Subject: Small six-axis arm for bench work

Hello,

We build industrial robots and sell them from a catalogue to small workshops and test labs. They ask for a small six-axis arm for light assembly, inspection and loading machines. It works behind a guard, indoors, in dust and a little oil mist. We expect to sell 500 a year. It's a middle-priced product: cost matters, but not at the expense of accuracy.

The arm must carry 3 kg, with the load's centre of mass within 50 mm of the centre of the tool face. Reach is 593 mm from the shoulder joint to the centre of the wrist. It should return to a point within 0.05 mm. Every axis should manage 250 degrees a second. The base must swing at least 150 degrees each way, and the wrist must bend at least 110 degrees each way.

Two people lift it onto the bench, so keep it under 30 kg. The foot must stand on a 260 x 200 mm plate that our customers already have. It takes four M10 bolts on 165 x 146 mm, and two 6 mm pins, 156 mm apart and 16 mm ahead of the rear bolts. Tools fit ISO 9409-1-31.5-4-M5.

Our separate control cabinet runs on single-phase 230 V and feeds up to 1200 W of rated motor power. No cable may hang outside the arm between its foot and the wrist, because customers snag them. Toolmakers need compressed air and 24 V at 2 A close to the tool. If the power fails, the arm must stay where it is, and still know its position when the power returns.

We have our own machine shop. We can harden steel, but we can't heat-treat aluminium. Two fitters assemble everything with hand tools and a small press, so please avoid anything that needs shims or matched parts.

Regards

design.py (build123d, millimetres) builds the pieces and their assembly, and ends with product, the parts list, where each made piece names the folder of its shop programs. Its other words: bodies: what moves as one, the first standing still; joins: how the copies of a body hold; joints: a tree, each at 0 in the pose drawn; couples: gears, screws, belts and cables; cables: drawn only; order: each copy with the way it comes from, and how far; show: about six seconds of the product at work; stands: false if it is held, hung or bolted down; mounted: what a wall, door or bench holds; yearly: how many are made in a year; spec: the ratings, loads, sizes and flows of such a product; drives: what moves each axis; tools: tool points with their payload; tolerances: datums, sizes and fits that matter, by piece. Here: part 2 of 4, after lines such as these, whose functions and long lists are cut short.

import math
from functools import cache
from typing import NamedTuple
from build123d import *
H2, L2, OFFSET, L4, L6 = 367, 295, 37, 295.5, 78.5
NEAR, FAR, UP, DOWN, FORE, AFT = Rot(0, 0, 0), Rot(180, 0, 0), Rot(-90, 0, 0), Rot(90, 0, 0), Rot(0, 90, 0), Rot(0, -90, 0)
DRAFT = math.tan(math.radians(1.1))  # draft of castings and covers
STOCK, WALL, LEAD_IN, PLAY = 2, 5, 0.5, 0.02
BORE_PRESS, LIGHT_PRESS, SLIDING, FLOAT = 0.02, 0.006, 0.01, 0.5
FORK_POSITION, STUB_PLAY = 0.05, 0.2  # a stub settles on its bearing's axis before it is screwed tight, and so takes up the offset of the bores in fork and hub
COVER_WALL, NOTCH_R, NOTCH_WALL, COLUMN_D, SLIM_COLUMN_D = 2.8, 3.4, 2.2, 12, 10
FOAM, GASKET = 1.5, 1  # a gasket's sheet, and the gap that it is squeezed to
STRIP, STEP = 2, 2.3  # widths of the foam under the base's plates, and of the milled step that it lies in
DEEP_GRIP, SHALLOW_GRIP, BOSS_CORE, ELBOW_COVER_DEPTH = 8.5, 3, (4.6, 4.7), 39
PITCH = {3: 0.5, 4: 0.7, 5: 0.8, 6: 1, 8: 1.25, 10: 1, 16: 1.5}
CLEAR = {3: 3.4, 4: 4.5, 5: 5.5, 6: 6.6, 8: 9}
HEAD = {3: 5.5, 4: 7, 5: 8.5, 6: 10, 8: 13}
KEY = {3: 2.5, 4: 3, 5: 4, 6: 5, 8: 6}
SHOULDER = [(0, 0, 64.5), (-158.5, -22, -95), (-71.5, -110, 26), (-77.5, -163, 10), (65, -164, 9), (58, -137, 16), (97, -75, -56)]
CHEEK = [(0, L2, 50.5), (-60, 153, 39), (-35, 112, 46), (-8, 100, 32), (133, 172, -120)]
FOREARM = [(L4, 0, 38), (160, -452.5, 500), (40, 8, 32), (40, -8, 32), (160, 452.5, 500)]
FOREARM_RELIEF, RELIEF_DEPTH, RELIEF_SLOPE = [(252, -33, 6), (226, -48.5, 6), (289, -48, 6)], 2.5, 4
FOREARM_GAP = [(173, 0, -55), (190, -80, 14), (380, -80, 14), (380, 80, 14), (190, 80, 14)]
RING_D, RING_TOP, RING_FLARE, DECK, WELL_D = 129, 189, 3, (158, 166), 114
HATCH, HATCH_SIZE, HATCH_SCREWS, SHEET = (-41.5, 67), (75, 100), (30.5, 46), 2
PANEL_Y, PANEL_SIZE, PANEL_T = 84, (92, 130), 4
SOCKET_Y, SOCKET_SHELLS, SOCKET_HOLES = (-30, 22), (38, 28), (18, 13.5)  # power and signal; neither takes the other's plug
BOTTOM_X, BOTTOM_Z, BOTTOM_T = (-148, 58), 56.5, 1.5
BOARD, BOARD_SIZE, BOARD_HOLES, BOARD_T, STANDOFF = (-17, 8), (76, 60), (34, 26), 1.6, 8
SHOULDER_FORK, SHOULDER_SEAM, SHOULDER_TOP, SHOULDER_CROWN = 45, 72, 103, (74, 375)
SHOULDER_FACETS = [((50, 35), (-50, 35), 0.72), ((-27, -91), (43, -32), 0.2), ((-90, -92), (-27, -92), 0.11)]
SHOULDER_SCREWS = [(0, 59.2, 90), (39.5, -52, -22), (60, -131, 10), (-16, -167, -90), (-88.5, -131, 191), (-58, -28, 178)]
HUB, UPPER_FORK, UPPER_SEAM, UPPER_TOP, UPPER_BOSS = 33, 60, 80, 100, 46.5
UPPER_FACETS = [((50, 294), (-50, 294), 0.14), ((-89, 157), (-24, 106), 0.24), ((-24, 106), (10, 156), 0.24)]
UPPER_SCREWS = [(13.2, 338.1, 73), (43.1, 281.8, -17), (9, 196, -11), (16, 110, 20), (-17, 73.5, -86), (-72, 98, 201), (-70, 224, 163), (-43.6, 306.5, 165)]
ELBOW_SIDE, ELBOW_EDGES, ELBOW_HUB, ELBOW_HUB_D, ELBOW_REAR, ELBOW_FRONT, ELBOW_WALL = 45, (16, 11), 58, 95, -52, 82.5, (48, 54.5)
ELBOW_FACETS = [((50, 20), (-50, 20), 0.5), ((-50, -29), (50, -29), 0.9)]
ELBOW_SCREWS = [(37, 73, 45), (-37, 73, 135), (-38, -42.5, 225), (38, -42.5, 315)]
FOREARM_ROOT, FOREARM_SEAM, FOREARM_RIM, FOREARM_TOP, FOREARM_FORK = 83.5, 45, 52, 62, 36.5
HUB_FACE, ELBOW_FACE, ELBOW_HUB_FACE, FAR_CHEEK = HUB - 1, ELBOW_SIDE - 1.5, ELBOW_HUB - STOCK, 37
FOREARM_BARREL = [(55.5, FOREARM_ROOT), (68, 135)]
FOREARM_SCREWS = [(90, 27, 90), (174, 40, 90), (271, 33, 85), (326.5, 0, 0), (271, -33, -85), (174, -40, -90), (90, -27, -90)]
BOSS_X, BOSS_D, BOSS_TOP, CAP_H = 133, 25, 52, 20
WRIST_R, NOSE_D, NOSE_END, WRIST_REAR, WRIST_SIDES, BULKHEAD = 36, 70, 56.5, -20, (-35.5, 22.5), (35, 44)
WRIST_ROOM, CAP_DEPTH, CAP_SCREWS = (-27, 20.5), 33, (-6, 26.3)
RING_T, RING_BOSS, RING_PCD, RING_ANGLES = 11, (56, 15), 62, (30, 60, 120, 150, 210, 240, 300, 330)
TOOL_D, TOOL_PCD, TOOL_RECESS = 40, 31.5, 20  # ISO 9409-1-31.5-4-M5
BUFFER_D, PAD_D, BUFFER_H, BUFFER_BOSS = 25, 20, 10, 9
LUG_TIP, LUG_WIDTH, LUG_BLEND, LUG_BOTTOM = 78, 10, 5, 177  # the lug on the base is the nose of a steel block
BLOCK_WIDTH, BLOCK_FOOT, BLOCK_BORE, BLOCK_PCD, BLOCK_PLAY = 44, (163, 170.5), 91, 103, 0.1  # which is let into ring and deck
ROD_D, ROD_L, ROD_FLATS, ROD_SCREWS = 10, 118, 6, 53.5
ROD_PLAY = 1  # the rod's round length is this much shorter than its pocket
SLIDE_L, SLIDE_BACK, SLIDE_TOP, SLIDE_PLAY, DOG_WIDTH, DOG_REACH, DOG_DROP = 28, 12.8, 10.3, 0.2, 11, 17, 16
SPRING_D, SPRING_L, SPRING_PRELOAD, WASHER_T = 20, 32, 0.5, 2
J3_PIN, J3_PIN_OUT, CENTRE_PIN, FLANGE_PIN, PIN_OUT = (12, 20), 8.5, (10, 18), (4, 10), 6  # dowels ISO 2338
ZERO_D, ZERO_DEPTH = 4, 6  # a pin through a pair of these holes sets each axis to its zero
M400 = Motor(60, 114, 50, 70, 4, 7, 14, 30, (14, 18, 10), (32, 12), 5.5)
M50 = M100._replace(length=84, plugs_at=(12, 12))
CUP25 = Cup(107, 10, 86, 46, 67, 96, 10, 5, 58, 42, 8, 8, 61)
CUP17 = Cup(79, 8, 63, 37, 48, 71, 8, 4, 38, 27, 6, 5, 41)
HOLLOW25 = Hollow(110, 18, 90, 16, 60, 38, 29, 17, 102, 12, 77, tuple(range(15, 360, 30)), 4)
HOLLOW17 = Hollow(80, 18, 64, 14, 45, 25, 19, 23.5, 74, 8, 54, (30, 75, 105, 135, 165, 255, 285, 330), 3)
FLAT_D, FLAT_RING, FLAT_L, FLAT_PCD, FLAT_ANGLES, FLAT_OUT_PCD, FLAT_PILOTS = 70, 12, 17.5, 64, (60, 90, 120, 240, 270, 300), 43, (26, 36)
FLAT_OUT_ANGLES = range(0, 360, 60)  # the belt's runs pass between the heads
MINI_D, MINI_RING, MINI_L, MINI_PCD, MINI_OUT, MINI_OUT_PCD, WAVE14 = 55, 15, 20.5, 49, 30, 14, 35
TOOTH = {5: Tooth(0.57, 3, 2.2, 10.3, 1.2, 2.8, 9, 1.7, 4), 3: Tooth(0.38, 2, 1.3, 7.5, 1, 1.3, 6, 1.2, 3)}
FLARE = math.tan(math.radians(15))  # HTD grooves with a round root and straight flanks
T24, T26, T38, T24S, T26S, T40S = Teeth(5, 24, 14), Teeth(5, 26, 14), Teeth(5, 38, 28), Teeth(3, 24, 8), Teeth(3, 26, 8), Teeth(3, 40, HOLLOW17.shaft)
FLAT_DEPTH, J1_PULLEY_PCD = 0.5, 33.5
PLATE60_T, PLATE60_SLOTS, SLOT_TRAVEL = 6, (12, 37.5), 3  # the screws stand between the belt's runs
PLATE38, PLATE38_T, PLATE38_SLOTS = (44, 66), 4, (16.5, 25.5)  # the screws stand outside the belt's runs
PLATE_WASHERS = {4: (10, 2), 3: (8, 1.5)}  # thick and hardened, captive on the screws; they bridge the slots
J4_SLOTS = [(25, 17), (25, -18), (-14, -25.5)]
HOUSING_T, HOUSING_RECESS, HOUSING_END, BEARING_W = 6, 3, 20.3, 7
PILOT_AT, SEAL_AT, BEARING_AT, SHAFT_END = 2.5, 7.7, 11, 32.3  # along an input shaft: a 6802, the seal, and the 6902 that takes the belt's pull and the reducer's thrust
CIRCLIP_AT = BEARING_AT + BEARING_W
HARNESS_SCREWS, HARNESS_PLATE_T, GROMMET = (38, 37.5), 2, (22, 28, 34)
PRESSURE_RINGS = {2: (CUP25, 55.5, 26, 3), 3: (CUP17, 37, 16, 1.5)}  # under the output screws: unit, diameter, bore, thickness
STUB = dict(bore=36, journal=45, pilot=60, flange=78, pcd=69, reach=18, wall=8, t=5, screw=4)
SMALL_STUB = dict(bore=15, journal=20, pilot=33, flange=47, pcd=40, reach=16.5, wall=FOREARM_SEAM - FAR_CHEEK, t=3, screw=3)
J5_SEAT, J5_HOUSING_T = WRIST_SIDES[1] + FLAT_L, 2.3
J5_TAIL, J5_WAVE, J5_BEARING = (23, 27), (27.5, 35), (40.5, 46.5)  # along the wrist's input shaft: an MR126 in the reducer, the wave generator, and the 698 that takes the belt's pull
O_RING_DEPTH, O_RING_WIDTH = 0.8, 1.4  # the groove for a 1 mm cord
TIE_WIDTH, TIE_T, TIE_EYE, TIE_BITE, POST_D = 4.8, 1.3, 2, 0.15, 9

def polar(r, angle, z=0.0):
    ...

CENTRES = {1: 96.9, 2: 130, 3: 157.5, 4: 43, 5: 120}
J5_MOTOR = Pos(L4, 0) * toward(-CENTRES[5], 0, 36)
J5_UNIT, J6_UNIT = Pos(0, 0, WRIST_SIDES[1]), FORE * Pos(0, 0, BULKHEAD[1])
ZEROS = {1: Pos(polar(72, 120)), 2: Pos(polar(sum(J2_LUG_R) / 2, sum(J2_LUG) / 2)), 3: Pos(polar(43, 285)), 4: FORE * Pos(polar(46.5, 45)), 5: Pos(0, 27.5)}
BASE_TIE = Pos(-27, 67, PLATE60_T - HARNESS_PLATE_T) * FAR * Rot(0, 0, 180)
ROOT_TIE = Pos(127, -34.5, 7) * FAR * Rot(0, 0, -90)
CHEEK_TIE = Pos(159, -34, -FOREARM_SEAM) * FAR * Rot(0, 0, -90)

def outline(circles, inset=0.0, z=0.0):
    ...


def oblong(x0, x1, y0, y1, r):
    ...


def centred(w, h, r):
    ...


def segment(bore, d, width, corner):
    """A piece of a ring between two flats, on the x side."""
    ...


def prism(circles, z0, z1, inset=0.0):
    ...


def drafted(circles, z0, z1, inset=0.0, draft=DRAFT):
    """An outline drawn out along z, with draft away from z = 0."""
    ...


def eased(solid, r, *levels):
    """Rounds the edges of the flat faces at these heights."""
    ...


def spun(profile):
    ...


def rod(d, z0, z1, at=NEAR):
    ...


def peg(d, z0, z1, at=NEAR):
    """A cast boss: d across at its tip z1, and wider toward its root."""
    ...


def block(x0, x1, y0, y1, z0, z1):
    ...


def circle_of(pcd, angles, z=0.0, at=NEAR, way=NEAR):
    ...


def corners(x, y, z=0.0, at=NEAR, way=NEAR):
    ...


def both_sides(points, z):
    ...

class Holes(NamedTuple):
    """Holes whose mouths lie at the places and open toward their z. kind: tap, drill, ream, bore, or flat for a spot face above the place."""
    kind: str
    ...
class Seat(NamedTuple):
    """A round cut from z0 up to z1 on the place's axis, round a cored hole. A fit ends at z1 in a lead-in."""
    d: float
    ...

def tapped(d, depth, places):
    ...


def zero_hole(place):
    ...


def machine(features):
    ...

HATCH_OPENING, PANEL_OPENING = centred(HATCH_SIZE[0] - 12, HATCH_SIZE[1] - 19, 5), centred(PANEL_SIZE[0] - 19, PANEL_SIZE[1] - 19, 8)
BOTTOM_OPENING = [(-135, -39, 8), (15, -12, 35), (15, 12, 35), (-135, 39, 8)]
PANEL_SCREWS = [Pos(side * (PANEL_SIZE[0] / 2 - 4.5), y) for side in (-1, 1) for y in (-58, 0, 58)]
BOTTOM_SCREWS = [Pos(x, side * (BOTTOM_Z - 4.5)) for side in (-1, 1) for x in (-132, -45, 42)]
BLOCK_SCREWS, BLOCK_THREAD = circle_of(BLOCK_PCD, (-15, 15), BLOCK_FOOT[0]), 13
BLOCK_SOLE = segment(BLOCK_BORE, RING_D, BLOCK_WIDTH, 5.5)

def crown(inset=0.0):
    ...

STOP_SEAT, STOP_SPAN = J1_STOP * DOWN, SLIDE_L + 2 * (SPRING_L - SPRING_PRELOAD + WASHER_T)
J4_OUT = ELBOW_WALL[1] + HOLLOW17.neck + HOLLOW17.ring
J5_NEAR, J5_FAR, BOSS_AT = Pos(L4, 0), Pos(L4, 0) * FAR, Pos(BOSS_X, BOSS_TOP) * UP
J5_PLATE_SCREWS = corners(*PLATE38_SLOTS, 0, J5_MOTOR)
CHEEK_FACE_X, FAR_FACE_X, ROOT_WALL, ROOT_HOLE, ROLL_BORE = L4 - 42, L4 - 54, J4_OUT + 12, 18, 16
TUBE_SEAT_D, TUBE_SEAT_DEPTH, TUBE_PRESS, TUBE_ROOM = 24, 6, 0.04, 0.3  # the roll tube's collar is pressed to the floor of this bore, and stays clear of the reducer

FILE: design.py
FOREARM_CUTS = {
    "reducer seat": Seat(HOLLOW17.d, -J4_OUT, -FOREARM_ROOT, AFT, 0, True),
    "tube recess": Seat(TUBE_SEAT_D, -J4_OUT - TUBE_SEAT_DEPTH, -J4_OUT, AFT, 0, True),
    "input bore": Seat(FLAT_PILOTS[1], FOREARM_FORK, FOREARM_SEAM, J5_NEAR, 32, True),
    "stub bore": Seat(SMALL_STUB["pilot"], FAR_CHEEK - STOCK - 1, FOREARM_SEAM, J5_FAR, 29, True),
    "top of the boss": Holes("flat", 28, STOCK + 1, [BOSS_AT]),
    "motor pads": Holes("flat", 11, STOCK + 1, J5_PLATE_SCREWS),
    "cable way": Holes("drill", ROOT_HOLE, ROOT_WALL - J4_OUT, [Pos(J4_OUT, 0) * AFT]),
    "user socket": Holes("tap", 16, 11, [BOSS_AT]),
    "roll reducer screws": tapped(3, 8, circle_of(HOLLOW17.pcd, HOLLOW17.count, -J4_OUT, AFT)),
    "cover screws": tapped(3, 6, both_sides([p for p in FOREARM_SCREWS if p[0] < CHEEK_FACE_X], FOREARM_SEAM)),
    "cover screws in the cheeks": Holes("tap", 3, FOREARM_SEAM - FOREARM_FORK, both_sides([p for p in FOREARM_SCREWS if p[0] > CHEEK_FACE_X], FOREARM_SEAM)),
    "wrist reducer screws": Holes("drill", CLEAR[3], FOREARM_SEAM - J5_SEAT, circle_of(FLAT_OUT_PCD, FLAT_OUT_ANGLES, FOREARM_SEAM, J5_NEAR)),
    "tie screw in the root": Holes("tap", 3, POST_D, [ROOT_TIE]),
    "tie screw in the cheek": tapped(3, 7, [CHEEK_TIE]),
    "stub screws": Holes("tap", 3, SMALL_STUB["wall"], circle_of(SMALL_STUB["pcd"], 4, FOREARM_SEAM, J5_FAR)),
    "motor plate screws": Holes("tap", 3, 7, J5_PLATE_SCREWS),
    "zero hole of axis 4": Holes("ream", ZERO_D, ROOT_WALL - FOREARM_ROOT, [Pos(FOREARM_ROOT, 0) * ZEROS[4] * FAR]),
    "zero hole of axis 5": Holes("ream", ZERO_D, SMALL_STUB["wall"] + STOCK, [J5_NEAR * ZEROS[5] * FAR * Pos(0, 0, FOREARM_SEAM)]),
}


def barrel(inset=0.0):
    """The forearm narrows toward its root."""
    (r0, x0), (r1, x1) = FOREARM_BARREL
    slope = (r1 - r0) / (x1 - x0)
    return FORE * Rot(0, 0, 90) * spun([(0, x0 - 30), (r0 - inset - 30 * slope, x0 - 30), (r0 - inset + 300 * slope, x0 + 300), (0, x0 + 300)])


@cache
def forearm_outside():
    end, far = FOREARM_SEAM + STOCK, STOCK - FAR_CHEEK
    with BuildPart() as arm:
        add(eased(drafted(FOREARM, -65, 65), 30, -65, 65))
        add(block(FOREARM_ROOT - STOCK, 400, -100, 100, -end, end), mode=Mode.INTERSECT)
        add(barrel(), mode=Mode.INTERSECT)
        add(eased(prism(FOREARM_GAP, far, FOREARM_FORK), 12, far, FOREARM_FORK), mode=Mode.SUBTRACT)  # fork
        relief = Solid.make_loft([outline(FOREARM_RELIEF, RELIEF_SLOPE * depth / RELIEF_DEPTH, -FAR_CHEEK - depth) for depth in (-STOCK - 0.5, RELIEF_DEPTH)], ruled=True)
        add([relief, relief.mirror(Plane.XZ)], mode=Mode.SUBTRACT)  # recesses in the far cheek, where the wrist folds
        add(BOSS_AT * spun([(0, -9), (BOSS_D / 2 + 4, -9), (BOSS_D / 2, -3), (BOSS_D / 2, STOCK), (0, STOCK)]))  # boss of the user socket
    return arm.part


@cache
def forearm_inside():
    # Walls and motor deck
    wall, end = WALL - 0.5, FOREARM_SEAM + 20
    with BuildPart() as room:
        add(prism(FOREARM, -end, end, wall + 2.6))
        add(eased(prism(FOREARM, -38, 38, wall + 0.5), 8, -38, 38))
        add(block(ROOT_WALL, 400, -100, 100, -100, 100), mode=Mode.INTERSECT)
        add(barrel(wall).fuse(block(0, 200, -22, 22, -80, 80)), mode=Mode.INTERSECT)
        add(prism(FOREARM_GAP, -100, 100, -wall - 0.5), mode=Mode.SUBTRACT)
        add(J5_MOTOR * (block(-60, 60, -34, 70, -7, -1) - prism(oblong(-20.5, 26.5, -21, 21, 5), -10, 0)), mode=Mode.SUBTRACT)  # motor deck
        add([rod(8, -2, 1, p) for p in J5_PLATE_SCREWS], mode=Mode.SUBTRACT)
        add([rod(SLIM_COLUMN_D, -13, 30, p) for p in both_sides(FOREARM_SCREWS, FOREARM_SEAM)], mode=Mode.SUBTRACT)
        add(rod(BOSS_D, -11, 0, BOSS_AT), mode=Mode.SUBTRACT)
        add([tie * prism([(x, 0, POST_D / 2) for x in (0, -35)], z0, z1) for tie, z0, z1 in ((ROOT_TIE, -POST_D, 0), (CHEEK_TIE, -13, 30))], mode=Mode.SUBTRACT)  # ribs of the cable ties
        add([rod(32, FOREARM_FORK - 5, end, J5_NEAR), rod(29, FOREARM_FORK - 5, end, J5_FAR)])
    return room.part


def make_forearm():
    with BuildPart() as arm:
        add(forearm_outside())
        add(forearm_inside(), mode=Mode.SUBTRACT)
        add(block(FOREARM_ROOT, 400, -100, 100, -FOREARM_SEAM, FOREARM_SEAM), mode=Mode.INTERSECT)
        add(UP * prism([(x, 10 - J5_SEAT + v, 10) for x, v in ((CHEEK_FACE_X, 0), (400, 0), (400, 15), (CHEEK_FACE_X, 15))], -60, 60), mode=Mode.SUBTRACT)  # seat of the wrist reducer
        add(UP * prism(oblong(FAR_FACE_X - 10, 400, FAR_CHEEK - 30, FAR_CHEEK, 10), -60, 60), mode=Mode.SUBTRACT)  # running face of the far cheek
        machine(FOREARM_CUTS)
    return arm.part


# ---------------------------------------------------------------- wrist
CAP_AT = Pos(WRIST_REAR, 0) * AFT
CAP_HOLES = [Pos(CAP_SCREWS[0], side * CAP_SCREWS[1]) for side in (-1, 1)]
CAP_RIM, CAP_WALL = oblong(WRIST_ROOM[0] - 3, WRIST_SIDES[1] - 0.2, -23, 23, 7), 2
MOTOR_POCKET = centred(M50.side + 2, M50.side + 2, 6)
WRIST_CUTS = {
    "reducer side": Seat(2 * WRIST_R + 2, WRIST_SIDES[1], NOSE_D / 2 + 3, NEAR),
    "reducer pilot": Seat(FLAT_PILOTS[0], WRIST_ROOM[1] - 1, WRIST_SIDES[1], NEAR, 0, True),
    "bearing side": Seat(2 * WRIST_R + 14, -WRIST_SIDES[0], STOCK + 1 - WRIST_SIDES[0], FAR, 28),
    "bearing bore": Seat(32 - BORE_PRESS, -WRIST_SIDES[0] - BEARING_W, -WRIST_SIDES[0], FAR, 28, True),
    "nose bore": Seat(MINI_D, BULKHEAD[1], NOSE_END, FORE, 26, True),
    "seat of the O-ring": Seat(34.2, -BULKHEAD[0] - O_RING_DEPTH, 1 - BULKHEAD[0], AFT, 26),
    "motor pilot": Seat(M50.pilot, -BULKHEAD[1] - STOCK - 1, -BULKHEAD[0] - O_RING_DEPTH, AFT, 26, True),
    "tilt reducer screws": tapped(3, 9, circle_of(FLAT_PCD, FLAT_ANGLES, 0, J5_UNIT)),
    "flange reducer screws": tapped(3, 6, circle_of(MINI_PCD, 6, 0, J6_UNIT)),
    "motor screws": Holes("tap", 3, BULKHEAD[1] - BULKHEAD[0], circle_of(M50.pcd, 4, 0, J6_UNIT)),
    "ring screws": tapped(3, 6.5, circle_of(RING_PCD, RING_ANGLES, NOSE_END, FORE)),
    "cap screws": tapped(3, 6, [CAP_AT * p for p in CAP_HOLES]),
    "zero hole": zero_hole(ZEROS[5] * FAR * Pos(0, 0, -WRIST_SIDES[0])),
}


@cache
def wrist_outside():
    far, near = WRIST_SIDES[0] - STOCK, WRIST_SIDES[1] + STOCK
    with BuildPart() as wrist:
        add(Rot(0, 0, 180) * spun([(0, -50), (WRIST_R + 0.5 - 50 * DRAFT, -50), (WRIST_R + 0.5, 0), (WRIST_R + 0.5 - 50 * DRAFT, 50), (0, 50)]))  # hub
        add(rod(NOSE_D, 0, NOSE_END + STOCK, FORE))  # nose
        fillet(wrist.edges(Select.NEW), 6)
        add(block(WRIST_REAR - STOCK, 100, -50, 50, far, NOSE_D / 2 + 2), mode=Mode.INTERSECT)
        add(peg(2 * WRIST_R + 0.8, 40, near), mode=Mode.SUBTRACT)  # room for the reducer
    return wrist.part


@cache
def wrist_inside():
    # Motor pocket and bulkhead
    with BuildPart() as room:
        add(AFT * prism(oblong(*WRIST_ROOM, -WRIST_ROOM[1], WRIST_ROOM[1], 6), 1.5 - BULKHEAD[0], 25 - WRIST_REAR))
        add([rod(26, 20, NOSE_END, FORE), rod(MINI_D - 2 * STOCK, BULKHEAD[1] + STOCK, NOSE_END + 25, FORE), rod(28, 20, 55, FAR)])
    return room.part


def make_wrist():
    with BuildPart() as wrist:
        add(wrist_outside())
        add(wrist_inside(), mode=Mode.SUBTRACT)
        add(block(WRIST_REAR, NOSE_END, -50, 50, -50, 50), mode=Mode.INTERSECT)
        add(AFT * prism(MOTOR_POCKET, -BULKHEAD[0], 0), mode=Mode.SUBTRACT)
        machine(WRIST_CUTS)
    return wrist.part


# ---------------------------------------------------------------- covers: moulded, pulled along z
def facet(a, b, slope, z):
    """A plane through the line from a to b at height z, which falls away to the line's right."""
    along = (Vector(*b) - Vector(*a)).normalized()
    return Plane((*a, z), x_dir=along, z_dir=Vector(along.Y * slope, -along.X * slope, 1))


def top_edges(solid, shared):
    tops = [f for f in solid.faces() if f.normal_at().Z > 0.5]
    return [e for e in solid.edges() if sum(any(e.is_same(k) for k in f.edges()) for f in tops) == shared]


def faceted(circles, seam, top, facets, edge, wall=0.0):
    """A cover's body: drafted walls under a roof of flat facets. With a wall, the room inside it."""
    walls = drafted(circles, max(seam - 15, 0), top + 5, wall)
    box = walls.bounding_box()
    roof = block(box.min.X - 8, box.max.X + 8, box.min.Y - 8, box.max.Y + 8, -50, top - wall)
    for a, b, slope in facets:
        roof = roof.split(facet(a, b, slope, top).offset(-wall), Keep.BOTTOM)
    body = (roof.fillet(12 - wall, top_edges(roof, 2)) & walls).solid()
    return body.fillet(edge - wall, top_edges(body, 1))


def screw_places(screws):
    return [Pos(x, y) * Rot(0, 0, angle) for x, y, angle in screws]


def notched(outside, room, screws, seam, grip):
    """A shell with a notch in its rim for each screw head. Under each a pad stands on the link, and sets the gasket's gap."""
    slot = lambda r, z0: drafted([(0, 0, r), (14, 0, r)], 0, 40, 0, -DRAFT).moved(Pos(0, 0, z0))
    places, rim, floor = screw_places(screws), seam + GASKET, seam + grip
    with BuildPart() as cover:
        add(outside)
        add(room.cut(*[p * slot(NOTCH_R + NOTCH_WALL, seam - 2) for p in places]), mode=Mode.SUBTRACT)
        split(bisect_by=Plane.XY.offset(rim))
        add([peg(2 * NOTCH_R, rim, seam, p) for p in places])
        add([p * slot(NOTCH_R, floor) for p in places], mode=Mode.SUBTRACT)
        add([rod(CLEAR[3], seam - 1, floor + 1, p) for p in places], mode=Mode.SUBTRACT)
        if floor - rim > BOSS_CORE[1]:
            add([peg(BOSS_CORE[0], seam - 1, rim + BOSS_CORE[1], p) for p in places], mode=Mode.SUBTRACT)  # tall bosses are cored from the rim
    return cover.part


@cache
def make_shoulder_cover():
    outside, room = (faceted(SHOULDER, SHOULDER_SEAM, SHOULDER_TOP, SHOULDER_FACETS, 4, wall) & crown(wall) for wall in (0, COVER_WALL))
    return notched(outside.solid(), room.solid(), SHOULDER_SCREWS, SHOULDER_SEAM, DEEP_GRIP)


@cache
def make_upper_arm_cover():
    outside, room = (faceted(CHEEK, UPPER_SEAM, UPPER_TOP, UPPER_FACETS, 4.5, wall) for wall in (0, COVER_WALL))
    return notched(outside, room, UPPER_SCREWS, UPPER_SEAM, DEEP_GRIP)


def forearm_cover_body(wall):
    levels = [(FOREARM_SEAM - 5, 2.4), (FOREARM_RIM - wall * 0.6, 3.1), (FOREARM_TOP - wall, 22 - wall * 0.75)]
    body = Solid.make_loft([outline(FOREARM, inset + wall, z) for z, inset in levels], ruled=True)
    body = body.fillet(4.5 - wall, [e for e in body.edges() if abs(e.bounding_box().min.Z - levels[1][0]) + e.bounding_box().size.Z < 0.01])
    body = (body & barrel(wall)).solid().split(facet((120, 40), (120, -40), 0.3, FOREARM_TOP).offset(-wall), Keep.BOTTOM)
    return body.split(Plane((FOREARM_ROOT + wall, 0, FOREARM_SEAM), z_dir=(1, 0, -2 * DRAFT)), Keep.TOP)


@cache
def make_forearm_cover():
    return notched(forearm_cover_body(0), forearm_cover_body(2.5), FOREARM_SCREWS, FOREARM_SEAM, SHALLOW_GRIP)


def far_side(cover):
    # The harness side mirrors the drive side
    with BuildPart() as far:
        add(mirror(cover, Plane.XY, mode=Mode.PRIVATE))
    return far.part


def make_far_shoulder_cover():
    return far_side(make_shoulder_cover())


def make_far_upper_arm_cover():
    return far_side(make_upper_arm_cover())


def make_far_forearm_cover():
    return far_side(make_forearm_cover())


@cache
def make_elbow_cover():
    top, bottom = ELBOW_EDGES
    rim = oblong(-ELBOW_SIDE, ELBOW_SIDE, -49.4, 80.5, bottom)[:2] + oblong(-ELBOW_SIDE, ELBOW_SIDE, -49.4, 80.5, top)[2:]
    outside, room = (faceted(rim, 0, ELBOW_COVER_DEPTH, ELBOW_FACETS, 7, wall) for wall in (0, COVER_WALL))
    return notched(outside, room.fuse(prism(rim, -5, 0, COVER_WALL)).solid(), ELBOW_SCREWS, 0, DEEP_GRIP)


def make_wrist_cap():
    # Hood over the last motor
    rim, wall = CAP_RIM, CAP_WALL
    with BuildPart() as cap:
        add(eased(drafted(rim, 0, CAP_DEPTH), 4, CAP_DEPTH))
        add(drafted([(CAP_SCREWS[0], side * (CAP_SCREWS[1] - 2), 5.5) for side in (-1, 1)], 0, SHALLOW_GRIP))
        add(eased(drafted(rim, 0, CAP_DEPTH - wall, wall), 2, CAP_DEPTH - wall), mode=Mode.SUBTRACT)
        split(bisect_by=Plane.XY.offset(GASKET))
        add([peg(6, GASKET, 0, p) for p in CAP_HOLES])  # pads, which set the gasket's gap
        with Locations(*CAP_HOLES):
            Hole(CLEAR[3] / 2)
    return cap.part


def rim_of(cover):
    return max(cover.faces().filter_by(Plane.XY), key=lambda face: face.bounding_box().diagonal)


def gasket(cover, screws):
    # Self-adhesive closed-cell foam in the shape of a cover's rim, which passes inside the screws; drawn at its free thickness
    rim = rim_of(cover)
    arcs = lambda wire: Wire([Edge.make_three_point_arc(e @ 0, e @ 0.5, e @ 1) if e.geom_type == GeomType.HYPERBOLA else e for e in wire.edges()])
    with BuildPart() as seal:
        extrude(Pos(0, 0, -rim.center().Z) * Face(arcs(rim.outer_wire()), [arcs(rim.inner_wires().sort_by(SortBy.LENGTH)[-1])]), FOAM, dir=(0, 0, 1))
        add([p * prism([(x, 0, NOTCH_R + 0.15) for x in (0, 14)], -1, FOAM + 1) for p in screw_places(screws)], mode=Mode.SUBTRACT)
    return seal.part


def make_shoulder_gasket():
    return gasket(make_shoulder_cover(), SHOULDER_SCREWS)


def make_upper_arm_gasket():
    return gasket(make_upper_arm_cover(), UPPER_SCREWS)


def make_forearm_gasket():
    return gasket(make_forearm_cover(), FOREARM_SCREWS)


def make_elbow_gasket():
    return gasket(make_elbow_cover(), ELBOW_SCREWS)


def foam_ring(circles, outer, inner):
    # The same foam, between two insets of an outline
    with BuildPart() as seal:
        extrude(Face(outline(circles, outer), [outline(circles, inner)]), FOAM, dir=(0, 0, 1))
    return seal.part


def make_wrist_gasket():
    return foam_ring(CAP_RIM, 0, CAP_WALL)


def make_hatch_gasket():
    return foam_ring(HATCH_OPENING, -STRIP, 0)


def make_panel_gasket():
    return foam_ring(PANEL_OPENING, -STRIP, 0)


def make_bottom_gasket():
    return foam_ring(BOTTOM_OPENING, -STRIP, 0)


# ---------------------------------------------------------------- turned pieces: profiles (r, z) round z
def broken(points):
    """A profile whose points (r, z, c) are chamfered by c."""
    out = []
    for before, here, after in zip(points[-1:] + points[:-1], points, points[1:] + points[:1]):
        p = Vector(*here[:2])
        out += [tuple(p + (Vector(*q[:2]) - p).normalized() * here[2])[:2] for q in (before, after)] if len(here) > 2 else [here]
    return out


def turned(profile, features=None, *cuts):
    with BuildPart() as piece:
        with BuildSketch(Plane.XZ):
            with BuildLine():
                Polyline(*profile, close=True)
            make_face()
        revolve(axis=Axis.Z)
        for cut in cuts:
            add(cut, mode=Mode.SUBTRACT)
        machine(features or {})
    return piece.part


def flat_on(d, z0, z1):
    return block(d / 2 - FLAT_DEPTH, d, -d, d, z0, z1)


def pulley_profile(teeth):
    # Toothed pulleys with one flange
    t, r, bore = TOOTH[teeth.pitch], teeth.r, teeth.bore / 2
    rim, boss = r + t.back - 0.3, 1.23 * bore  # the boss bears on a bearing's inner ring
    if teeth == T38:
        top = t.flange + t.width + 2.3
        return broken([(20.5, 0, 0.5), (rim, 0), (rim, t.flange), (r, t.flange), (r, top), (HOLLOW25.shaft / 2, top, 0.5), (HOLLOW25.shaft / 2, top - 2), (bore, top - 2), (bore, top - 6), (20.5, top - 6)])
    hub = [(bore, 0, 0.3)] if teeth in (T26, T26S, T40S) else [(bore, -t.boss), (boss, -t.boss), (boss, 0)]
    return broken([*hub, (rim, 0), (rim, t.flange), (r, t.flange), (r, t.flange + t.width), (bore, t.flange + t.width, 0.4)])


def set_screw_places(teeth, r):
    t = TOOTH[teeth.pitch]
    return [Rot(0, 0, k * 360 / teeth.count) * Pos(r, 0, t.flange + t.width / 2) * FORE for k in (0, math.ceil(teeth.count / 4))]


T38_SEAT = max(z for _, z in pulley_profile(T38)) - 2


def pulley_cuts(teeth):
    if teeth == T38:
        return {"face screws": Holes("drill", CLEAR[3], 4, circle_of(J1_PULLEY_PCD, 4, T38_SEAT))}
    return {"set screws": Holes("tap", TOOTH[teeth.pitch].screw, teeth.r - teeth.bore / 2 + 0.5, set_screw_places(teeth, teeth.r))}


def pulley(teeth):
    t = TOOTH[teeth.pitch]
    root = teeth.r - t.depth + t.groove / 2
    groove = prism([(root + x, y * FLARE, t.groove / 2) for x, y in ((0, 0), (3, -3), (3, 3))], t.flange, 20)
    return turned(pulley_profile(teeth), pulley_cuts(teeth), [Rot(0, 0, k * 360 / teeth.count) * groove for k in range(teeth.count)])


def make_pulley_24():
    return pulley(T24)


def make_pulley_26():
    return pulley(T26)


def make_turntable_pulley():
    return pulley(T38)


def make_small_pulley():
    return pulley(T24S)


def make_small_motor_pulley():
    return pulley(T26S)


def make_roll_pulley():
    return pulley(T40S)


HOUSING_SEATS, CIRCLIP_GROOVE = [(d - LIGHT_PRESS) / 2 for d in (24, 28)], (29.4, CIRCLIP_AT, CIRCLIP_AT + 1.3)  # DIN 472, 28 x 1.2


def housing_profile(unit):
    # Closes a reducer, and carries the seal and the two bearings of its input shaft
    r, pilot, (small, large) = unit.d / 2, unit.pilot / 2, HOUSING_SEATS
    return broken([(pilot, 0, LEAD_IN), (r, 0, 0.5), (r, HOUSING_T, 0.5), (21, HOUSING_T), (18, HOUSING_T + 3), (18, HOUSING_END, 0.5),
                   (large, HOUSING_END, 0.3), (large, BEARING_AT), (small, BEARING_AT, 0.3), (small, HOUSING_RECESS, LEAD_IN), (pilot, HOUSING_RECESS)])


def housing_cuts(unit):
    return {"reducer screws": Holes("drill", CLEAR[unit.screw], HOUSING_T, circle_of(unit.pcd, unit.count, HOUSING_T))}


def make_shoulder_input_housing():
    return turned(housing_profile(CUP25), housing_cuts(CUP25), rod(*CIRCLIP_GROOVE))


def make_elbow_input_housing():
    return turned(housing_profile(CUP17), housing_cuts(CUP17), rod(*CIRCLIP_GROOVE))


J5_TOP, J5_SPIGOT, J5_BORE = FOREARM_SEAM + J5_HOUSING_T, (FLAT_PILOTS[1] - PLAY) / 2, (19 - LIGHT_PRESS) / 2
WRIST_HOUSING = broken([(J5_BORE, J5_SEAT - 3.8, 0.3), (J5_SPIGOT, J5_SEAT - 3.8, LEAD_IN), (J5_SPIGOT, FOREARM_SEAM), (24.75, FOREARM_SEAM), (24.75, J5_TOP), (8.5, J5_TOP), (8.5, J5_BEARING[1]), (J5_BORE, J5_BEARING[1])])
SNAP_RING_GROOVE = (19.6, J5_BEARING[0] - 1.1, J5_BEARING[0])
WRIST_HOUSING_CUTS = {"reducer screws": Holes("drill", CLEAR[3], J5_HOUSING_T, circle_of(FLAT_OUT_PCD, FLAT_OUT_ANGLES, J5_TOP))}


def make_wrist_input_housing():
    return turned(WRIST_HOUSING, WRIST_HOUSING_CUTS, rod(*SNAP_RING_GROOVE))


def shaft_radii(spigot, journal, seat):
    # Input shafts: wave generator, bearings, pulley
    return (spigot - SLIDING) / 2, (journal + LIGHT_PRESS) / 2, (seat - PLAY) / 2


SPIGOT, JOURNAL, PULLEY_SEAT = shaft_radii(12, 15, T24.bore)
SEAL_LAND, COLLAR_AT = 9, PILOT_AT + 5
SHAFT = broken([(0, -8), (SPIGOT, -8, 0.5), (SPIGOT, -1), (JOURNAL, -1, LEAD_IN), (JOURNAL, COLLAR_AT), (SEAL_LAND, COLLAR_AT, 0.3), (SEAL_LAND, BEARING_AT, 0.4), (JOURNAL, BEARING_AT),
                (JOURNAL, CIRCLIP_AT - LEAD_IN), (PULLEY_SEAT, CIRCLIP_AT), (PULLEY_SEAT, SHAFT_END, 0.5), (0, SHAFT_END)])
SHAFT_FLATS, SHAFT_CUTS = [(12, -8, -1.5), (T24.bore, 22, SHAFT_END)], {"end screw": tapped(5, 13, [Pos(0, 0, -8) * FAR])}
J5_STEM, J5_JOURNAL, J5_PULLEY_SEAT = shaft_radii(8, 8, T24S.bore)
J5_TAIL_JOURNAL, J5_SEAL_LAND, J5_END = (6 + LIGHT_PRESS) / 2, 6, J5_TAIL[0] + 0.3
WRIST_SHAFT = broken([(0, J5_END), (J5_TAIL_JOURNAL, J5_END, LEAD_IN), (J5_TAIL_JOURNAL, 29), (J5_STEM, 29, 0.3), (J5_STEM, J5_WAVE[1]), (J5_SEAL_LAND, J5_WAVE[1], 0.3), (J5_SEAL_LAND, J5_BEARING[0] - 0.8), (5.2, J5_BEARING[0]),
                      (J5_JOURNAL, J5_BEARING[0]), (J5_JOURNAL, J5_BEARING[1]), (J5_PULLEY_SEAT, J5_BEARING[1] + LEAD_IN), (J5_PULLEY_SEAT, 56, 0.3), (0, 56)])

WRIST_SHAFT_FLATS, WRIST_SHAFT_CUTS = [(8, J5_END, J5_WAVE[1] - 0.5), (T24S.bore, 49, 56)], {"end screw": tapped(3, 8.5, [Pos(0, 0, J5_END) * FAR])}


def make_input_shaft():
    return turned(SHAFT, SHAFT_CUTS, *[flat_on(*f) for f in SHAFT_FLATS])


SPACER = broken([(JOURNAL + 0.05, -1, 0.2), (8.9, -1, 0.2), (8.9, PILOT_AT, 0.2), (JOURNAL + 0.05, PILOT_AT, 0.2)])


def make_shaft_spacer():
    # Between the wave generator and the first bearing
    return turned(SPACER)


def make_wrist_input_shaft():
    return turned(WRIST_SHAFT, WRIST_SHAFT_CUTS, *[flat_on(*f) for f in WRIST_SHAFT_FLATS])


def stub_profile(bore, journal, pilot, flange, reach, wall, t, **_):
    # Carries the support bearing of a fork, whose inner ring slides on it short of the collar, and lets the harness through
    r, seat, collar = (pilot - STUB_PLAY) / 2, (journal - SLIDING) / 2, journal / 2 + 1.6
    return broken([(bore / 2, -reach, 1), (seat, -reach, LEAD_IN), (seat, BEARING_W + FLOAT - reach), (collar, BEARING_W + FLOAT - reach), (collar, -wall), (r, -wall, LEAD_IN), (r, 0), (flange / 2, 0), (flange / 2, t, 0.5), (bore / 2, t, t * 0.6)])


def stub_cuts(pcd, t, screw, **_):
    return {"flange screws": Holes("drill", CLEAR[screw], t, circle_of(pcd, 4, t))}


def make_hollow_stub():
    return turned(stub_profile(**STUB), stub_cuts(**STUB))


def make_wrist_stub():
    return turned(stub_profile(**SMALL_STUB), stub_cuts(**SMALL_STUB))


def tube_profile(bore, d, flange, t, length, press, room=0.0):
    # Keeps the harness off a fast hollow shaft; its flange is pressed into the link and shut in by the reducer
    return broken([(bore / 2, -length, 0.3), (d / 2, -length), (d / 2, room), ((flange + press) / 2, room), ((flange + press) / 2, t, 0.3), (bore / 2, t, 0.8)])


TURNTABLE_TUBE, ROLL_TUBE = tube_profile(23, 26, 36, 2, 67, 0.08), tube_profile(ROLL_BORE, 18, TUBE_SEAT_D, TUBE_SEAT_DEPTH, 58, TUBE_PRESS, TUBE_ROOM)


def make_turntable_tube():
    return turned(TURNTABLE_TUBE)


def make_roll_tube():
    return turned(ROLL_TUBE)


RING_FACE, RING_END, RING_SEAL, J6_OUT = NOSE_END + RING_T, NOSE_END + RING_BOSS[1], 66, BULKHEAD[1] + MINI_L
RING = broken([(MINI_D / 2, NOSE_END, LEAD_IN), (NOSE_D / 2, NOSE_END), (NOSE_D / 2, RING_FACE, 0.5), (RING_BOSS[0] / 2, RING_FACE), (RING_BOSS[0] / 2, RING_END, 0.5),
               (TOOL_D / 2 + 0.5, RING_END), (TOOL_D / 2 + 0.5, RING_SEAL + 4), (25, RING_SEAL + 4), (25, RING_SEAL, LEAD_IN), (MINI_D / 2, RING_SEAL)])
RING_CUTS = {"ring screws": Holes("drill", CLEAR[3], RING_T, circle_of(RING_PCD, RING_ANGLES, RING_FACE)),
             "zero hole": zero_hole(Pos(0, (NOSE_D + RING_BOSS[0]) / 4, RING_FACE))}  # a gauge links it with the tool's pin hole
TOOL_FLANGE = broken([(0, J6_OUT), (MINI_OUT / 2, J6_OUT), (MINI_OUT / 2, J6_OUT - 1.5, 0.4), (TOOL_D / 2, J6_OUT - 1.5, 1), (TOOL_D / 2, L6, 0.5), (TOOL_RECESS / 2, L6, 0.5), (TOOL_RECESS / 2, J6_OUT + 4), (0, J6_OUT + 4)])  # ISO 9409-1-31.5-4-M5
TOOL_CUTS = {
    "tool screws": tapped(5, 8, circle_of(TOOL_PCD, 4, L6)),
    "tool pin": Holes("ream", 5, 6, circle_of(TOOL_PCD, [90], L6), False),
    "flange screws": Holes("drill", CLEAR[3], 4, circle_of(MINI_OUT_PCD, 4, J6_OUT + 4)),
}
DRIVE_SLOT = [(0, MINI_OUT_PCD / 2 + y, FLANGE_PIN[0] / 2) for y in (-0.3, 0.3)]  # its pin carries the torque and clocks the tool's pin hole, while the pilot centres
CAP_THREAD = (3.5, 13)
CAP = broken([(10, 0), (BOSS_D / 2, 0), (BOSS_D / 2, CAP_H, 1.5), (0, CAP_H), (0, CAP_H - 3.5), (8, CAP_H - 3.5), (8, CAP_THREAD[0]), (10, CAP_THREAD[0])])


def make_flange_ring():
    return turned(RING, RING_CUTS)


def make_tool_flange():
    return turned(TOOL_FLANGE, TOOL_CUTS, prism(DRIVE_SLOT, J6_OUT, J6_OUT + 4))


def make_socket_cap():
    return turned(CAP)


# ---------------------------------------------------------------- stop of axis 1
def lug_outline():
    half, edge = LUG_WIDTH / 2, 1.5
    blend = math.sqrt((RING_D / 2 + LUG_BLEND + 0.1) ** 2 - (half + LUG_BLEND) ** 2)
    flank = [(blend, -half - LUG_BLEND, -LUG_BLEND), (LUG_TIP - edge, edge - half, edge)]
    return segment(WELL_D, RING_D, BLOCK_WIDTH, 0.4) + flank + [(x, -y, r) for x, y, r in flank[::-1]] + [(0, 0, RING_D / 2)]


BLOCK_CUTS = {"screws": Holes("drill", CLEAR[6], BLOCK_FOOT[1] - BLOCK_FOOT[0], [p * FAR for p in BLOCK_SCREWS])}


def make_stop_block():
    with BuildPart() as stop:
        add(prism(BLOCK_SOLE, BLOCK_FOOT[0], LUG_BOTTOM))  # foot
        chamfer(stop.faces().sort_by(Axis.Z)[0].edges(), LEAD_IN)
        add(rod(WELL_D, BLOCK_FOOT[1], LUG_BOTTOM), mode=Mode.SUBTRACT)  # room for the screws' heads
        add(prism(lug_outline(), LUG_BOTTOM, RING_TOP))  # piece of the ring, with the lug
        machine(BLOCK_CUTS)
    return stop.part


SLIDE = [(SLIDE_BACK - 1, SLIDE_TOP - 1, 1), (0, 0, SLIDE_TOP), (SLIDE_BACK - 1, 1 - SLIDE_TOP, 1)]
DOG = SLIDE[:2] + [(2, 3 - DOG_DROP, 3), (DOG_REACH - 0.5, 0.5 - DOG_DROP, 0.5), (DOG_REACH - 0.5, -SLIDE_TOP - 0.5, 0.5), (SLIDE_BACK + 3.2, 3.2 - SLIDE_TOP, -3.2)]
SLIDE_CUTS = {"bore": Holes("drill", ROD_D + SLIDE_PLAY, SLIDE_L, [FAR * Pos(0, 0, SLIDE_L / 2)])}


def make_stop_slide():
    # Its flat back and top keep it from turning
    with BuildPart() as slide:
        extrude(Face(outline(SLIDE)), SLIDE_L / 2, both=True)
        extrude(Face(outline(DOG)), DOG_WIDTH / 2, both=True)
        machine(SLIDE_CUTS)
    return slide.part


ROD_CUTS = {"screws": Holes("drill", CLEAR[5], ROD_FLATS, [Pos(0, -ROD_FLATS / 2, side * ROD_SCREWS) * DOWN for side in (-1, 1)])}


def make_stop_rod():
    # Its flat ends are screwed into the slot under the shoulder
    with BuildPart() as bar:
        Cylinder(ROD_D / 2, ROD_L)
        add([block(-ROD_D, ROD_D, i * ROD_FLATS / 2, i * ROD_D, j * (STOP_SPAN - ROD_PLAY) / 2, j * ROD_L) for i, j in quarters(1, 1)], mode=Mode.SUBTRACT)
        machine(ROD_CUTS)
    return bar.part


# ---------------------------------------------------------------- plates and sheet
def slots(points, d):
    return [[(x, y - SLOT_TRAVEL / 2, d / 2), (x, y + SLOT_TRAVEL / 2, d / 2)] for x, y in points]


def quarters(x, y):
    return [(-x, -y), (x, -y), (x, y), (-x, y)]


LARGE_PLATE = dict(motor=M400, t=PLATE60_T, slots=slots(quarters(*PLATE60_SLOTS), CLEAR[4]), rim=[(17, 37.5, 6.5), (-17, 37.5, 6.5), (-24, 25, 7), (-24, -25, 7), (-17, -37.5, 6.5), (17, -37.5, 6.5), (24, -25, 7), (24, 25, 7)])
TILT_PLATE = dict(motor=M50, t=PLATE38_T, slots=slots(quarters(*PLATE38_SLOTS), CLEAR[3]), rim=centred(*PLATE38, 6))
ROLL_PLATE = dict(motor=M50, t=PLATE38_T, slots=slots(J4_SLOTS, CLEAR[3]), rim=[(25, -18.5, 5), (25, 17.5, 5), (-15, 16.5, 4.5), (-14, -26, 5)])


def plate_cuts(motor, t, **_):
    return {"motor pilot": Seat(motor.pilot, -1, t, Pos(0, 0, t) * FAR, 0, True), "motor screws": Holes("tap", motor.screw, t, circle_of(motor.pcd, 4, 0, NEAR, FAR))}


def motor_plate(motor, t, slots, rim):
    # Slides in its slots to tension the belt; left bare, so that the motor's earth core bonds the link too
    with BuildPart() as plate:
        extrude(Face(outline(rim)), t, dir=(0, 0, 1))
        add([prism(slot, -1, t + 1) for slot in slots], mode=Mode.SUBTRACT)
        machine(plate_cuts(motor, t))
    return plate.part


def make_motor_plate():
    return motor_plate(**LARGE_PLATE)


def make_tilt_motor_plate():
    return motor_plate(**TILT_PLATE)


def make_roll_motor_plate():
    return motor_plate(**ROLL_PLATE)


SOCKETS = [Pos(0, y, PANEL_T) for y in SOCKET_Y]
AIR_INLET, EARTH = Pos(-30, -4, PANEL_T), Pos(30, -4, PANEL_T)
PANEL_CUTS = {
    "socket screws": Holes("tap", 3, PANEL_T, [p for s, holes in zip(SOCKETS, SOCKET_HOLES) for p in corners(holes, holes, 0, s)]),
    "air inlet": Holes("tap", 10, PANEL_T, [AIR_INLET]),
    "earth screw": Holes("tap", 4, PANEL_T, [EARTH]),
}
STANDOFFS = corners(*BOARD_HOLES, BOTTOM_T, Pos(*BOARD), FAR)


def sheet(rim, t, holes, features=None):
    with BuildPart() as plate:
        with BuildSketch():
            add(Face(outline(rim)))
            for d, places in holes:
                with Locations(*[tuple(p.position)[:2] for p in places]):
                    Circle(d / 2, mode=Mode.SUBTRACT)
        extrude(amount=t)
        machine(features or {})
    return plate.part


def make_hatch():
    return sheet(centred(*HATCH_SIZE, 3), SHEET, [(CLEAR[3], corners(*HATCH_SCREWS))])


def panel_blank(features=None):
    return sheet(centred(*PANEL_SIZE, 5), PANEL_T, [(CLEAR[3], PANEL_SCREWS), *[(shell - 1, [s]) for s, shell in zip(SOCKETS, SOCKET_SHELLS)]], features)


def make_rear_panel():
    return panel_blank(PANEL_CUTS)


def make_bottom_plate():
    return sheet(oblong(*BOTTOM_X, -BOTTOM_Z, BOTTOM_Z, 6), BOTTOM_T, [(CLEAR[3], BOTTOM_SCREWS), (4.2, STANDOFFS)])


HARNESS_PLATE_CUTS = {"tie screw": Holes("tap", 3, HARNESS_PLATE_T, [Pos(0, 0, HARNESS_PLATE_T - PLATE60_T) * BASE_TIE])}


def harness_blank(features=None):
    x, y = HARNESS_SCREWS
    rim = [(x, y, 6), (0, CENTRES[1], GROMMET[2] / 2 + 4), (-x, y, 6), (0, 28, -32)]
    return sheet(rim, HARNESS_PLATE_T, [(CLEAR[4], [Pos(-x, y), Pos(x, y)]), (GROMMET[1], [Pos(0, CENTRES[1])])], features)


def make_harness_plate():
    # Holds the fixed end of the harness, and guides it into the tube of axis 1
    return harness_blank(HARNESS_PLATE_CUTS)


def pressure_ring(unit, d, bore, t):
    # Spreads the force of a reducer's output screws over the cast web
    with BuildPart() as ring:
        with BuildSketch():
            Circle(d / 2)
            Circle(bore / 2, mode=Mode.SUBTRACT)
            with PolarLocations(unit.out_pcd / 2, unit.out_count, 180 / unit.out_count):
                Circle(CLEAR[unit.out_screw] / 2, mode=Mode.SUBTRACT)
        extrude(amount=t)
    return ring.part


def make_shoulder_pressure_ring():
    return pressure_ring(*PRESSURE_RINGS[2])


def make_elbow_pressure_ring():
    return pressure_ring(*PRESSURE_RINGS[3])


def make_battery_board():
    return sheet(centred(*BOARD_SIZE, 3), BOARD_T, [(3.2, corners(*BOARD_HOLES)), (2.64, [Pos(side * 23.25, CELL_Y - side * 6) for side in (-1, 1)])])


# ---------------------------------------------------------------- bought parts
def socket_for(key, top, depth):
    return Solid.extrude(Face(Wire.make_polygon([polar(key / math.sqrt(3), a, top - depth) for a in range(0, 360, 60)])), (0, 0, depth + 1))


def make_cap_screw(d, length):
    return turned(broken([(0, -length), (d / 2, -length, 0.12 * d), (d / 2, 0), (HEAD[d] / 2, 0), (HEAD[d] / 2, d, 0.09 * d), (0, d)]), None, socket_for(KEY[d], d, 0.55 * d))


def make_washer_screw(d, length):
    """Its origin lies under the washer."""
    washer, t = PLATE_WASHERS[d]
    profile = [(0, t - length), (d / 2, t - length, 0.12 * d), (d / 2, 0), (washer / 2, 0), (washer / 2, t), (HEAD[d] / 2, t), (HEAD[d] / 2, t + d, 0.09 * d), (0, t + d)]
    return turned(broken(profile), None, socket_for(KEY[d], t + d, 0.55 * d))


def make_button_screw(length):
    return turned(broken([(0, -length), (1.5, -length, 0.36), (1.5, 0), (2.85, 0), (2.85, 0.25), (2.6, 0.66), (1.3, 1.65), (0, 1.65)]), None, socket_for(2, 1.65, 1))


def make_flanged_screw(length):
    return turned(broken([(0, -length), (1.5, -length, 0.36), (1.5, 0), (3.45, 0), (3.45, 0.7), (2.6, 0.7), (1.3, 1.65), (0, 1.65)]), None, socket_for(2, 1.65, 1))


def make_set_screw(d, length):
    return turned(broken([(0, -length), (d / 2, -length, 0.12 * d), (d / 2, 0), (0, 0)]), None, socket_for(d / 2, 0, 0.39 * length))


def make_dowel(d, length):
    return turned(broken([(0, 0), (d / 2, 0, d / 10), (d / 2, length, d / 10), (0, length)]))


def make_ring(bore, d, width):
    return turned([(bore / 2, 0), (d / 2, 0), (d / 2, width), (bore / 2, width)])


def make_inner_ring(bore, d, width):
    return make_ring(bore, bore + 0.32 * (d - bore), width)


def make_outer_ring(bore, d, width):
    return make_ring(bore + 0.32 * (d - bore) + 0.1, d, width)


def ball_track(bore, d, width, play=0.0):
    """The room that a bearing's balls sweep; they hold its rings together."""
    return Pos(0, 0, width / 2) * Solid.make_torus((bore + d) / 4, (d - bore) / 8 + play)


def make_support_inner_ring():
    with BuildPart() as ring:
        add([make_inner_ring(45, 58, BEARING_W), ball_track(45, 58, BEARING_W)])
    return ring.part


def make_support_outer_ring():
    with BuildPart() as ring:
        add(make_outer_ring(45, 58, BEARING_W))
        add(ball_track(45, 58, BEARING_W, 0.05), mode=Mode.SUBTRACT)
    return ring.part


def make_lip_seal(bore, d, width):
    return turned([(d / 2 + 0.04, 0), (d / 2 + 0.04, width), (bore / 2 + 1, width), (bore / 2, width / 2), (bore / 2, width / 4), (bore / 2 + 1, 0)])


def make_circlip(d, t, width, lugs=0.0):
    """As it lies in a groove of that diameter."""
    with BuildPart() as clip:
        add(make_ring(d - 2 * width, d, t))
        if lugs:
            add([rod(lugs, 0, t, p) for p in circle_of(d - lugs - 0.2, (-22, 22))])
            add([rod(2, 0, t, p) for p in circle_of(d - lugs - 1, (-22, 22))], mode=Mode.SUBTRACT)
        add(block(0, d, -d / 12, d / 12, 0, t), mode=Mode.SUBTRACT)
    return clip.part


def make_o_ring(bore, cord):
    with BuildPart() as ring:
        Torus((bore + cord) / 2, cord / 2)
    return ring.part


def plugs(motor):
    """Where the power and the encoder lead leave a motor, toward its shaft."""
    width, length, height = motor.plug
    return [Vector((motor.side + height) / 2, side * (width / 2 + 0.5), back + length / 2 - motor.length) for side, back in zip((1, -1), motor.plugs_at)]


def rotor_profile(motor, play=0.0):
    r, core, back = motor.shaft / 2 + play, motor.side / 4 + 6 * play, -motor.length
    return [(0, back + 10 - play), (r, back + 10 - play), (r, back + 45 - play), (core, back + 45 - play), (core, play - 14), (r, play - 14), (r, motor.out), (0, motor.out)]


def make_motor(motor):
    width, length, height = motor.plug
    with BuildPart() as case:
        extrude(Face(outline(centred(motor.side, motor.side, motor.corner))), motor.length, dir=(0, 0, -1))
        add([p * prism(oblong(-HEAD[motor.screw] / 2 - 0.6, 12, -HEAD[motor.screw] / 2 - 0.6, 12, 3), -motor.length, -motor.flange) for p in [Rot(0, 0, a) * Pos(polar(motor.pcd / 2, 45)) for a in range(0, 360, 90)]], mode=Mode.SUBTRACT)
        add(rod(motor.pilot - PLAY, 0, 2.5))
        add([Pos(p) * block(-height / 2, height / 2, -width / 2, width / 2, -length, 0) for p in plugs(motor)])
        add(spun(rotor_profile(motor, 0.04)), mode=Mode.SUBTRACT)
        add(Holes("drill", CLEAR[motor.screw], motor.flange, circle_of(motor.pcd, 4)).tools(), mode=Mode.SUBTRACT)
    return case.part


def make_rotor(motor):
    return turned(rotor_profile(motor), None, flat_on(motor.shaft, 5, motor.out), rod(motor.screw, motor.out - 8, motor.out))


def plain_holes(d, depth, places):
    return [rod(d, -depth, 0, p) for p in places]


def threads(d, depth, places, male=False, pitch=None):
    return [{"male": male, "d": d, "pitch": pitch or PITCH[d], "from": list(p.position), "to": list((p * Pos(0, 0, -depth)).position)} for p in places]


def cup_holes(unit):
    return unit.out_screw, 13, circle_of(unit.out_pcd, unit.out_count, -unit.length, NEAR, FAR)


def make_cup_spline(unit):
    room, pilot, body, out, end = unit.wave / 2 + 0.95, (unit.pilot - PLAY) / 2, (unit.body - PLAY) / 2, unit.output / 2 + 0.05, -unit.length
    groove = [(unit.pilot / 2 + r, z) for r, z in ((2, 0), (2, -1.15), (4.1, -1.15), (4.1, 0))]
    profile = [(room, 2.5), (pilot, 2.5), (pilot, 0), *groove, (unit.d / 2, 0), (unit.d / 2, -unit.flange), (body, -unit.flange), (body, end + 3), (out, end + 3), (out, end + 6.95), (out + 6, end + 6.95), (out + 6, end + 15.05), (room, end + 15.05)]
    return turned(profile, None, plain_holes(CLEAR[unit.screw], unit.flange, circle_of(unit.pcd, unit.count)))


def make_cup_flexspline(unit):
    wave, out, end = unit.wave / 2, (unit.output - PLAY) / 2, -unit.length
    profile = [(0, end), (out, end), (out, end + 7), (out + 6, end + 7), (out + 6, end + 15), (wave + 0.9, end + 15), (wave + 0.9, -1), (wave + 0.05, -1), (wave + 0.05, end + 15), (0, end + 15)]
    return turned(profile, None, plain_holes(*cup_holes(unit)), rod(CENTRE_PIN[0], end, end + CENTRE_PIN[1] - PIN_OUT))


def make_wave_generator(d, z0, z1, bore, floor, screw):
    return turned([(CLEAR[screw] / 2, z0), (d / 2, z0), (d / 2, z1), (CLEAR[screw] / 2, z1)], None, rod(bore, *floor) - flat_on(bore, floor[0], floor[1] - 0.5).moved(Pos(0.01, 0)))


def make_flat_wave_generator():
    # Its boss bears on the tail bearing's inner ring
    low, high = J5_WAVE
    profile = [(3.05, J5_TAIL[1]), (3.9, J5_TAIL[1]), (3.9, low), (WAVE14 / 2, low), (WAVE14 / 2, high), (3.05, high)]
    return turned(profile, None, rod(8, low + 1, high) - flat_on(8, low + 1, high - 0.5).moved(Pos(0.01, 0)))


def hollow_holes(unit):
    return unit.screw, 10, circle_of(unit.fixed_pcd, unit.fixed_angles, 0, NEAR, FAR)


def make_hollow_spline(unit):
    shaft, body, neck, wave = unit.shaft / 2 + 0.05, unit.body / 2, unit.neck, unit.pilot / 2 + 0.05
    profile = [(shaft, -3), ((unit.pilot - PLAY) / 2, -3), ((unit.pilot - PLAY) / 2, 0), (body, 0), (body, neck + 3), (body + 2, neck + 3), (body + 2, neck + 9), (body, neck + 9), (body, neck + 12), (wave, neck + 12), (wave, neck - 4.05), (shaft, neck - 4.05)]
    return turned(profile, None, plain_holes(*hollow_holes(unit)))


def make_hollow_flexspline(unit):
    shaft, body, neck, r, top = unit.shaft / 2 + 0.05, unit.body / 2 + 0.05, unit.neck, (unit.d - PLAY) / 2, unit.neck + unit.ring
    profile = [(body, neck), (r, neck), (r, top), (unit.bore / 2, top), (unit.bore / 2, top - 2.5), (shaft, top - 2.5), (shaft, neck + 12.05), (body, neck + 12.05), (body, neck + 9.05), (body + 2, neck + 9.05), (body + 2, neck + 2.95), (body, neck + 2.95)]
    return turned(profile, None, plain_holes(CLEAR[unit.screw], unit.ring, circle_of(unit.pcd, unit.count, top)))


J1_PULLEY_HOLES = (3, 8, circle_of(J1_PULLEY_PCD, 4, -HOLLOW25.out, NEAR, FAR))
FLAT_HOLES, MINI_HOLES = (3, 7, circle_of(FLAT_OUT_PCD, FLAT_OUT_ANGLES, FLAT_L)), (3, 6.5, circle_of(MINI_OUT_PCD, 4, MINI_L))


def make_hollow_wave_generator(unit):
    shaft, bore, neck, wave, top = (unit.shaft - PLAY) / 2, unit.bore / 2, unit.neck, unit.pilot / 2, unit.neck + unit.ring - 2.6
    profile = [(bore, -unit.out), (shaft, -unit.out), (shaft, neck - 4), (wave, neck - 4), (wave, neck + 12), (shaft, neck + 12), (shaft, top), (bore, top)]
    return turned(profile, None, plain_holes(*J1_PULLEY_HOLES) if unit == HOLLOW25 else flat_on(unit.shaft, -unit.out, -12))


def make_flat_flexspline():
    pilot, r, wave = (FLAT_PILOTS[0] - PLAY) / 2, FLAT_D / 2, WAVE14 / 2
    hub = [(8.5, 1.2), (8.5, 4.3), (6.3, 4.3), (6 + SLIDING / 2, 4), (6 + SLIDING / 2, 0), (4.5, 0), (4.5, -2), (0, -2), (0, -2.9), (8, -2.9), (8, -1.5)]  # closed; the tail bearing floats in it
    profile = [*hub, (pilot, -1.5), (pilot, 0), (r, 0), (r, FLAT_RING), (25.05, FLAT_RING), (25.05, 9.05), (27.05, 9.05), (27.05, 3.95), (25.05, 3.95), (25.05, 1.2), (wave + 0.6, 1.2), (wave + 0.6, 13), (wave + 0.05, 13), (wave + 0.05, 1.2)]
    return turned(profile, None, plain_holes(CLEAR[3], FLAT_RING, circle_of(FLAT_PCD, FLAT_ANGLES, FLAT_RING)))


def make_flat_spline():
    room, pilot = WAVE14 / 2 + 0.65, FLAT_PILOTS[1] / 2
    gland = [(pilot + O_RING_DEPTH, FLAT_L), (pilot + O_RING_DEPTH, FLAT_L - O_RING_WIDTH), (pilot, FLAT_L - O_RING_WIDTH)]
    return turned([(room, 1.5), (25, 1.5), (25, 4), (27, 4), (27, 9), (25, 9), (25, FLAT_L), *gland, (pilot, 14), (room, 14)], None, plain_holes(*FLAT_HOLES))


def make_mini_spline():
    room, r, out = WAVE14 / 2 + 0.65, (MINI_D - PLAY) / 2, MINI_OUT / 2 + 0.05
    groove = [(18.8 + x, z) for x, z in ((0, 0), (0, O_RING_DEPTH), (O_RING_WIDTH, O_RING_DEPTH), (O_RING_WIDTH, 0))]
    profile = [(room, 0), *groove, (r, 0), (r, MINI_RING), (21, MINI_RING), (21, 18.5), (out, 18.5), (out, 17.05), (19.55, 17.05), (19.55, 13.95), (room, 13.95)]
    return turned(profile, None, plain_holes(CLEAR[3], MINI_RING, circle_of(MINI_PCD, 6, MINI_RING)))


def make_mini_flexspline():
    wave, out = WAVE14 / 2, (MINI_OUT - PLAY) / 2
    profile = [(wave + 0.05, 3), (wave + 0.6, 3), (wave + 0.6, 14), (19.5, 14), (19.5, 17), (out, 17), (out, MINI_L), (0, MINI_L), (0, 17), (3.25, 17), (3.25, 13.5), (wave + 0.05, 13.5)]
    return turned(profile, None, plain_holes(*MINI_HOLES), plain_holes(FLANGE_PIN[0], PIN_OUT, circle_of(MINI_OUT_PCD, [90], MINI_L)))


def make_belt(driven, driver, distance):
    # The back of the belt, without its teeth
    t, wheels = TOOTH[driven.pitch], [(0, 0, driven.r), (distance, 0, driver.r)]
    with BuildPart() as belt:
        extrude(Face(outline(wheels, -t.back), [outline(wheels)]), t.belt / 2, both=True)
    return belt.part


BUFFER_STUD = (6, 8)


def make_buffer(d):
    thread, stud = BUFFER_STUD
    return turned(broken([(0, -stud), (thread / 2, -stud), (thread / 2, 0), (d / 2, 0), (d / 2, BUFFER_H, 1.5), (0, BUFFER_H)]))


def make_stop_spring():
    # Drawn at its free length
    bore, r = ROD_D / 2 + 0.1, SPRING_D / 2
    return turned(broken([(bore, 0), (r, 0, 1), (r, SPRING_L, 1), (bore, SPRING_L)]))


def make_stop_cap():
    bore = J3_PIN[0] / 2 - 0.2
    return turned(broken([(bore, 0), (PAD_D / 2, 0), (PAD_D / 2, BUFFER_H, 1.5), (0, BUFFER_H), (0, J3_PIN_OUT), (bore, J3_PIN_OUT)]))


SOCKET_BACK, UNION_L, TERMINAL_T, TERMINAL_L, BARREL_AT = 7, 11, 0.8, 12, 1.6
